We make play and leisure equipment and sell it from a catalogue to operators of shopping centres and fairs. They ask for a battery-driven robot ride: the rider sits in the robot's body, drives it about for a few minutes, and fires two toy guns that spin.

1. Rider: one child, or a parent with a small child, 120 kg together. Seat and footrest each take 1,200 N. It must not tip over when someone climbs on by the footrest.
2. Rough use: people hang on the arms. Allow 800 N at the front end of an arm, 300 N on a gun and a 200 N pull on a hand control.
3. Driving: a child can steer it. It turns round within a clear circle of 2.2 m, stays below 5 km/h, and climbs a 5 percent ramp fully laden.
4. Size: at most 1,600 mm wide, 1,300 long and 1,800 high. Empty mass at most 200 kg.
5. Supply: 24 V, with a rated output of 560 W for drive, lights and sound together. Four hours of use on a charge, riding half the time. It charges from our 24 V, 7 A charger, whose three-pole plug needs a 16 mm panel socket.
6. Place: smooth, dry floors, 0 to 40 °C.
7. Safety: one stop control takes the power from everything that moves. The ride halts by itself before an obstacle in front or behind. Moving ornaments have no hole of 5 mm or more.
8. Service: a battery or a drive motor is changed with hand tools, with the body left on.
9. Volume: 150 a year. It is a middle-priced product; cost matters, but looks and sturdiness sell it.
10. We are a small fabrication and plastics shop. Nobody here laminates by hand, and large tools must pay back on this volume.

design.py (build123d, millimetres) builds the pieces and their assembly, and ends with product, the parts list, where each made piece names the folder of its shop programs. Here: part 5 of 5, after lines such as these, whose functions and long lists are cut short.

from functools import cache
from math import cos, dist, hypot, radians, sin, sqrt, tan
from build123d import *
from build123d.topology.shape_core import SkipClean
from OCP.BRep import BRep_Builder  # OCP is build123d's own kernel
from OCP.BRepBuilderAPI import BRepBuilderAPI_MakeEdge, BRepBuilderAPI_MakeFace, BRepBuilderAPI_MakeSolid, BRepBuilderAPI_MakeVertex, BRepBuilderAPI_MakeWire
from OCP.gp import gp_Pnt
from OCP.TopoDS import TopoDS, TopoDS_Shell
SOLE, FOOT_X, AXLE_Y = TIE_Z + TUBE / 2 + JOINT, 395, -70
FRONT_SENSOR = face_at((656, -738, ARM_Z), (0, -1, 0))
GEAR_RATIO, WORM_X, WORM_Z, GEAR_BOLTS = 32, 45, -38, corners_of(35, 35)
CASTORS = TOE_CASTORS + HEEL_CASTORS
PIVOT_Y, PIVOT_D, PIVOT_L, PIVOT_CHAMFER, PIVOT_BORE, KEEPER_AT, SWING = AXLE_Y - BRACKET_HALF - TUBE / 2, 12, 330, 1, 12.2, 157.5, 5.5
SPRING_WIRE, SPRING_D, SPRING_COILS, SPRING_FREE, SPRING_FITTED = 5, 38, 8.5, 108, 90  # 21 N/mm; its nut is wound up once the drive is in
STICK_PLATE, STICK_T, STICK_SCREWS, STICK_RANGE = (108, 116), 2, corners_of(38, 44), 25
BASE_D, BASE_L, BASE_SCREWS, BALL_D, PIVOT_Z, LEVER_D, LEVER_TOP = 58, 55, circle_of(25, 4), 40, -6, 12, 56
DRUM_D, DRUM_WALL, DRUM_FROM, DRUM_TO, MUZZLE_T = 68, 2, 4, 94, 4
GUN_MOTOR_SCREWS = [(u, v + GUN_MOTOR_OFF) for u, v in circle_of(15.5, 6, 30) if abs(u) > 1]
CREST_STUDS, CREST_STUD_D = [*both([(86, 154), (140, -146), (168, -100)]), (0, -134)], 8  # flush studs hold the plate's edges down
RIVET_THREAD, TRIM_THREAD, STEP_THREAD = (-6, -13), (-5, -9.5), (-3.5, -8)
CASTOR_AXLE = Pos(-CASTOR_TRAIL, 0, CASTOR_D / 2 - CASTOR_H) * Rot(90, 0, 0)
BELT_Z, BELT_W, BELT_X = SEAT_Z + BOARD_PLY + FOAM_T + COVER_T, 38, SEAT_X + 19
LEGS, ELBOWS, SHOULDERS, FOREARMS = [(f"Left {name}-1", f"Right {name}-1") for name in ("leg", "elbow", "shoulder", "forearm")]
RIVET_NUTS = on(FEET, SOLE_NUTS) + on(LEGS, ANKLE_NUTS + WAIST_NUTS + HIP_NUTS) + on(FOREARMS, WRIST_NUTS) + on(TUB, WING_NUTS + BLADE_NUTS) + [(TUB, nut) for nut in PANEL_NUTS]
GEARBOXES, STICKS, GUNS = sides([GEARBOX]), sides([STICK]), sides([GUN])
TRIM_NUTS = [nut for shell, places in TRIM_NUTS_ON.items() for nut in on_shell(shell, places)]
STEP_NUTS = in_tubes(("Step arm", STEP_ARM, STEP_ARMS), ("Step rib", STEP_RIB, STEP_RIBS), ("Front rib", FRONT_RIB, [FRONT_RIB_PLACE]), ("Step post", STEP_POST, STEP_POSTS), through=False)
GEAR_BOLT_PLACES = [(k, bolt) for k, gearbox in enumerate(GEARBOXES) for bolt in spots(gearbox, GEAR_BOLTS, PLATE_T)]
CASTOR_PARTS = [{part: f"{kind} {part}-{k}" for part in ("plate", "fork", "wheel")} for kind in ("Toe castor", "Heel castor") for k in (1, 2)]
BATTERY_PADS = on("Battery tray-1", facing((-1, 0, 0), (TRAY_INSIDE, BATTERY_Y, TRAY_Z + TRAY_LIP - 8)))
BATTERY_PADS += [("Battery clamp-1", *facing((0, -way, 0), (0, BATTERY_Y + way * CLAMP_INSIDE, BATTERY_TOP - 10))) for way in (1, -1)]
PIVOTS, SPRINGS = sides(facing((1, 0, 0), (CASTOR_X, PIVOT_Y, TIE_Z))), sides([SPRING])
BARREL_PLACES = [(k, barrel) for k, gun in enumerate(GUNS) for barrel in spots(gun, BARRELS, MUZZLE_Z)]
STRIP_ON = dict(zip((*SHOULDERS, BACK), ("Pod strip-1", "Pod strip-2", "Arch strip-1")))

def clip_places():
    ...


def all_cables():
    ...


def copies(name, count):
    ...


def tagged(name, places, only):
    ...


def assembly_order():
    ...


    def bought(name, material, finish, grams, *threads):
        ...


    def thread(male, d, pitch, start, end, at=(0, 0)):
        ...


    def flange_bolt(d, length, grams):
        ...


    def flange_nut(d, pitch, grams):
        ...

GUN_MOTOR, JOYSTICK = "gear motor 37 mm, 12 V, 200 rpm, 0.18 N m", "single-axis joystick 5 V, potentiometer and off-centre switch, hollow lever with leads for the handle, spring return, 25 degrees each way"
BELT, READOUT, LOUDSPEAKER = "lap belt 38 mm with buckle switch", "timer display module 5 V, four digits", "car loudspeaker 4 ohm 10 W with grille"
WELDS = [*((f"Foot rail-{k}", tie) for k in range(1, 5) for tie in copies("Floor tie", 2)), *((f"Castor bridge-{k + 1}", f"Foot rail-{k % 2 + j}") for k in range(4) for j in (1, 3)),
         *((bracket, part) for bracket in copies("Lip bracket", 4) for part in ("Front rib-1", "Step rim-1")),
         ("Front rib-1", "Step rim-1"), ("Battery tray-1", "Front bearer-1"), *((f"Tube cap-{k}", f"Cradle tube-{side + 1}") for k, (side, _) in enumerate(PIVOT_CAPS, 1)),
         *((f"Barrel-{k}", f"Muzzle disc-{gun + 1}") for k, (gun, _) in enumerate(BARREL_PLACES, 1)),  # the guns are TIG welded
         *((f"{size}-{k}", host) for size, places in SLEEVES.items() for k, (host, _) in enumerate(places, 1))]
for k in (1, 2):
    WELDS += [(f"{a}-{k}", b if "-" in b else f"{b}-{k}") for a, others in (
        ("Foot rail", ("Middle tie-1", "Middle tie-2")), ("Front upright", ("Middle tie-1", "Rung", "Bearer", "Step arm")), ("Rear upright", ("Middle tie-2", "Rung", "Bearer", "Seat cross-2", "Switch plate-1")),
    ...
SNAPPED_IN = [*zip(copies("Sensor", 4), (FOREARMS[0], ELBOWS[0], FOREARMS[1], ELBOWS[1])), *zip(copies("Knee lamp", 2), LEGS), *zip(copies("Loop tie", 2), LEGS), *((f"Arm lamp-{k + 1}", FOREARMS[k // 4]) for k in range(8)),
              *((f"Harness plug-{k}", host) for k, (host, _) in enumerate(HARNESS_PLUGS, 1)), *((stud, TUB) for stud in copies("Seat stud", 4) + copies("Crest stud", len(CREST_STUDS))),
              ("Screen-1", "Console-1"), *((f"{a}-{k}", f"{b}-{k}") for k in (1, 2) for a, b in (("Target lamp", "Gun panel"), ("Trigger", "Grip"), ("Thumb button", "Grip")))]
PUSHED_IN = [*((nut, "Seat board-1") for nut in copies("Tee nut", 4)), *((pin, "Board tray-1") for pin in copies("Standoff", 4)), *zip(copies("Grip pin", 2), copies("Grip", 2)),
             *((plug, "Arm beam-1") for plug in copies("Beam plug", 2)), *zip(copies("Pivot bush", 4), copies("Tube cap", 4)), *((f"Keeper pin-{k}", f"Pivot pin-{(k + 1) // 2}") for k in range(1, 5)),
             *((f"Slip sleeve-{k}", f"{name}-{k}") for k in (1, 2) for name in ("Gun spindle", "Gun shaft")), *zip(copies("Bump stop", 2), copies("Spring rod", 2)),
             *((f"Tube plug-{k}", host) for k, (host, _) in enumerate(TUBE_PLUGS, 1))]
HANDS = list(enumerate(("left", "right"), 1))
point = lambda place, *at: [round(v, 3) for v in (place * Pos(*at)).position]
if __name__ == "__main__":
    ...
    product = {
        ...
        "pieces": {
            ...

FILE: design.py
            "Stick lever": bought(JOYSTICK, "steel", "black plastic", 70),
            "Trigger": bought("rectangular push button 12 x 20, momentary, snap-in, 1 A", "PA6", "red plastic", 6),
            "Thumb button": bought("round push button 12 mm, momentary, snap-in, 1 A", "PA6", "red plastic", 4),
            "Gun motor": bought(GUN_MOTOR, "steel", "zinc steel", 153, *(thread(False, 3, 0.5, 0, -3, (u, -v)) for u, v in GUN_MOTOR_SCREWS)),
            "Gun shaft": bought(GUN_MOTOR, "steel", "steel", 7),
            "Belt anchor": bought(BELT, "steel", "black paint", 75),
            "Belt strap": bought(BELT, "webbing", "black fabric", 150),
            "Rivet nut": bought("blind rivet nut M6 for plastics, flat head 16, ribbed and slotted, grip 3 to 5.5, steel, as set", "zinc steel", "zinc steel", 5.5, thread(False, 6, 1, *RIVET_THREAD)),
            "Trim nut": bought("blind rivet nut M4 for plastics, countersunk head 9, ribbed and slotted, grip 3 to 5.5, steel, as set", "zinc steel", "zinc steel", 1.3, thread(False, 4, 0.7, *TRIM_THREAD)),
            "Step nut": bought("blind rivet nut M4, small countersunk head, grip 0.5 to 3, steel, as set", "zinc steel", "zinc steel", 1.2, thread(False, 4, 0.7, *STEP_THREAD)),
            "Tube plug": bought("ribbed plug for square tube 30 x 30 x 2", "LDPE", "black plastic", 4),
            "Beam plug": bought("ribbed plug for rectangular tube 80 x 40 x 2", "LDPE", "black plastic", 13),
            "Harness plug": bought("keyed harness plug with its snap-in panel socket, 22 mm, 12 poles, 5 A", "PA6", "black plastic", 25),
            "Seat stud": bought("snap-in stud M6 for a hole of 10, panel 5, releasable", "PA6", "black plastic", 1.5, thread(True, 6, 1, 0, 11)),
            "Crest stud": bought("flush-head self-clinching snap stud for a hole of 6, panel 5", "aluminium", "aluminium", 1.1),
            "Slip sleeve": bought("rubber sleeve 5.7 x 11.3 x 12, 60 Shore A", "rubber NBR", "black rubber", 1.1),
            "Cable tie": bought("black nylon cable tie 4.8 x 200, 220 N, closed round square tube", "PA6", "black plastic", 1.5),
            "Loop tie": bought("releasable push-mount cable tie 4.8 x 150, snap-in, for a hole of 6, panel 4", "PA6", "white plastic", 1.5),
            "Circlip": {**bought("shaft circlip DIN 471 16 x 1, groove 15.2 x 1.1", "spring steel", "blackened steel", 0.8), "flexible": True},
            **{name: bought("slotted spring pin ISO 8752 4 x 24, heavy duty, 11.24 kN", "spring steel", "blackened steel", 1.4) for name in ("Grip pin", "Keeper pin")},
            "Tee nut": bought("tee nut M6 x 12, four prongs, steel", "mild steel", "zinc steel", 4.4, thread(False, 6, 1, -10.7, 1.3)),
            "Tub washer": bought("penny washer M8, 30 x 1.5, zinc steel", "steel", "zinc steel", 7.7),
            "Sole washer": bought("thick washer M6, 17 x 3, DIN 7349", "steel", "zinc steel", 4.6),
            # Screws in steel that have no locking nut are bought with a nylon locking patch; those in the shells' rivet nuts go in dry. M10 takes 40 N m, M8 20, and M6 in a shell 2.
            "Shell bolt": flange_bolt(6, 20, 8.8), "Gearbox bolt": flange_bolt(8, 16, 16), "Castor bolt": flange_bolt(8, 20, 17), "Tub bolt": flange_bolt(8, 50, 29), "Spar bolt": flange_bolt(10, 50, 46),
            "Float bolt": bought("hex bolt M6 x 20 with a captive washer 25, class 8.8, zinc plated", "steel, class 8.8", "zinc steel", 11, thread(True, 6, 1, -2, -20)),
            "Clamp nut": flange_nut(6, 1, 3.5), "M8 nut": flange_nut(8, 1.25, 7.9), "Belt nut": flange_nut(10, 1.5, 13), "Lug nut": flange_nut(10, 1.5, 13),
            **{name: {"bought": size} for name, size in (
                ("Sole bolt", "ISO7380 M6x50"), ("Belt bolt", "ISO4017 M10x50"), ("Beam bolt", "ISO4017 M10x80"), ("Beam nut", "ISO4032 M10"), ("Spring rod", "ROD M10x250"), ("Clamp rod", "ROD M6x200"),
                ("Trim screw", "ISO7045 M4x14"), ("Lamp screw", "ISO7045 M4x14"), ("Step screw", "ISO7045 M4x12"), ("Unit screw", "ISO7045 M3x8"), ("Base screw", "ISO7045 M3x8"), ("Board screw", "ISO7045 M3x8"),
                ("Motor screw", "ISO10642 M3x5"), ("Nose screw", "ISO10642 M3x10"), ("Bush screw", "ISO7380 M4x12"), ("Standoff", "STANDOFF M3x8"))},
        },
        "bodies": {
            "frame": ["Floor tie-1"],
            **{f"{side} swing": [f"{name}-{k}" for name in ("Motor bracket", "Cradle tube", "Gear case", "Shaft seal", "Motor can", "Motor plug", "Brake")] + tagged("Gearbox bolt", GEAR_BOLT_PLACES, k - 1)
               + [f"{name}-{2 * k - j}" for name in ("Tube cap", "Pivot bush", "Output bearing", "Armature bearing") for j in (1, 0)] for k, side in HANDS},
            **{f"{side} wheel": [f"{name}-{k}" for name in ("Output shaft", "Wheel key", "Wheel centre", "Tyre", "Wheel washer", "Wheel nut")] for k, side in HANDS},
            **{f"{side} armature": [f"Armature-{k}"] for k, side in HANDS},
            **{f"{side} stick": [f"{name}-{k}" for name in ("Stick lever", "Grip", "Grip pin", "Trigger", "Thumb button")] for k, side in HANDS},
            **{f"{side} gun": [f"{name}-{k}" for name in ("Gun shaft", "Gun spindle", "Circlip", "Slip sleeve", "Gun drum", "Muzzle disc")] + tagged("Barrel", BARREL_PLACES, k - 1) for k, side in HANDS},
            **{f"castor {part} {k}": [parts[part]] for part in ("fork", "wheel") for k, parts in enumerate(CASTOR_PARTS, 1)},
        },
        "joins": [*([*two, "weld"] for two in WELDS), *([*two, "snap"] for two in SNAPPED_IN), *([*two, "press"] for two in PUSHED_IN),
                  *([f"{name}-{k}", host, "crimp"] for name, nuts in (("Rivet nut", RIVET_NUTS), ("Trim nut", TRIM_NUTS), ("Step nut", STEP_NUTS)) for k, (host, _) in enumerate(nuts, 1)),
                  *([stud, "Crest plate-1", "crimp"] for stud in copies("Crest stud", len(CREST_STUDS))), *([f"Cable tie-{k}", f"Rear upright-{k}", "tie"] for k in (1, 2)),
                  *([f"Strip clip-{k}", *join] for k, (shell, _) in enumerate(clip_places(), 1) for join in ((shell, "snap"), (STRIP_ON[shell], "clamp"))),
                  *([f"Battery pad-{k}", host, "glue"] for k, (host, _) in enumerate(BATTERY_PADS, 1)), ["Seat foam-1", "Seat board-1", "glue"], ["Seat cover-1", "Seat board-1", "glue"]],

        "joints": [
            *({"name": f"{side} swing", "type": "hinge", "on": "frame", "moves": f"{side} swing", "at": point(PIVOTS[k - 1], 0, 0, 0), "axis": [1, 0, 0], "range": [-SWING, SWING]} for k, side in HANDS),
            *({"name": f"{side} wheel", "type": "hinge", "on": f"{side} swing", "moves": f"{side} wheel", "at": point(GEARBOXES[k - 1], 0, 0, 0), "axis": [1, 0, 0]} for k, side in HANDS),
            *({"name": f"{side} armature", "type": "hinge", "on": f"{side} swing", "moves": f"{side} armature", "at": point(GEARBOXES[k - 1], WORM_X, 0, WORM_Z), "axis": [0, 0, 1]} for k, side in HANDS),
            *({"name": f"{side} stick", "type": "hinge", "on": "frame", "moves": f"{side} stick", "at": point(STICKS[k - 1], 0, 0, PIVOT_Z), "axis": [1, 0, 0], "range": [-STICK_RANGE, STICK_RANGE],
               "holds_by": [f"Stick base-{k}", f"Stick lever-{k}"]} for k, side in HANDS),  # a spring inside the unit centres it; it keeps no other setting
            *({"name": f"{side} gun", "type": "hinge", "on": "frame", "moves": f"{side} gun", "at": point(GUNS[k - 1], 0, 0, 0), "axis": [0, -1, 0]} for k, side in HANDS),
            *({"name": f"castor swivel {k}", "type": "hinge", "on": "frame", "moves": f"castor fork {k}", "at": point(place, 0, 0, 0), "axis": [0, 0, 1]} for k, place in enumerate(CASTORS, 1)),
            *({"name": f"castor wheel {k}", "type": "hinge", "on": f"castor fork {k}", "moves": f"castor wheel {k}", "at": point(place * CASTOR_AXLE, 0, 0, 0), "axis": [1, 0, 0]} for k, place in enumerate(CASTORS, 1)),
        ],
        "stops": [{"joint": f"{side} swing", "at": at, "between": [f"Motor bracket-{k}", stop]} for k, side in HANDS for at, stop in ((SWING, f"Bump stop-{k}"), (-SWING, f"Rod nut-{2 * k}"))],
        "springs": [{"copy": f"Drive spring-{k}", "from": ["frame", point(SPRINGS[k - 1], 0, 0, SPRING_FITTED)], "to": [f"{side} swing", point(SPRINGS[k - 1], 0, 0, 0)]} for k, side in HANDS],
        "couples": [{"follows": f"{side} armature", "drive": f"{side} wheel", "ratio": GEAR_RATIO * (3 - 2 * k), "between": [f"Armature-{k}", f"Output shaft-{k}"], "unit": True} for k, side in HANDS],
        "drives": [*({"joint": f"{side} wheel", "by": [f"Motor can-{k}", f"Armature-{k}"], "rated": 19, "peak": 40, "speed": 563, "brake": True} for k, side in HANDS),
                   *({"joint": f"{side} gun", "by": [f"Gun motor-{k}", f"Gun shaft-{k}"], "rated": 0.18, "peak": 0.65, "speed": 1200} for k, side in HANDS)],
        "rolls": {"along": [0, -1, 0], "wheels": [*([f"{side} wheel", f"Tyre-{k}"] for k, side in HANDS), *([f"castor wheel {k}", parts["wheel"]] for k, parts in enumerate(CASTOR_PARTS, 1))]},
        "tools": [{"on": "Seat board-1", "at": [0, AXLE_Y, BELT_Z], "payload_kg": 120}],
        # 24 V, 50 A: two batteries in series, breaker, contactor, motor driver; 6 mm2. What the motors feed back while the contactor is open returns to the batteries by its diode.
        # Each wheel motor (13 A, 28 A peak) and its brake: the motor driver, by one four-core cable down the leg to its plug. The brakes' feed runs through the contactor's auxiliary contact.
        # The control board sends the driver a servo pulse for each wheel; the driver runs only while a stick's off-centre switch is closed, whatever the pulses say.
        # 24 V, 10 A: charge socket and its fuse; 1.5 mm2. The charger's plug grounds the third pole, which inhibits the driver.
        # 12 V, 10 A: its own fuse, key switch, converter, control board (7.5 A fuse, 4.6 A at most). Each branch there has a resettable fuse of 0.5 to 1.1 A: guns, lamp chains, sound module, stop chain, 5 V.
        # The stop chain is the two stop buttons, the belt's switch and the brake release's switch in series. It feeds the contactor's coil, the guns' relay and the sticks' switches:
        # opened, it takes the power from all four motors and from the brakes, which fall in.
        # 5 V, 0.6 A: the control board's regulator, for both sticks and their buttons, four obstacle sensors, display, screen, start button and radio receiver; each has its own plug and cable.
        # Leads of several cores are drawn as one, and without their small plugs and terminals
        "cables": all_cables(),
        "order": assembly_order(),
        "show": [{"light": True, "move": {"left stick": 20, "right stick": 20}, "seconds": 0.8}, {"move": {"roll": 700}, "seconds": 2}, {"move": {"left stick": 0, "right stick": 0}, "seconds": 0.5},
                 {"move": {"left gun": 1080, "right gun": -1080}, "seconds": 1.5, "steady": True}, {"move": {"left stick": -20, "right stick": -20}, "seconds": 0.5}, {"move": {"roll": 0}, "seconds": 1.5},
                 {"move": {"left stick": 0, "right stick": 0}, "seconds": 0.4}],
        "carries": [{"on": ["Seat board-1"], "newtons": 1200}, {"on": ["Tread plate-1"], "newtons": 1200}],
        "spec": {"grams": 160000, "volts": 24, "watts": 560, "run_hours": 4, "size": [1430, 1160, 1600],
                 "loads": [{"on": "Gun drum-1", "newtons": 300, "way": [0, 0, -1], "at": point(GUNS[0], 0, 0, DRUM_TO)}, {"on": FOREARMS[0], "newtons": 800, "way": [0, 0, -1], "at": point(FRONT_SENSOR.location, 0, 0, -20)}]},
    }
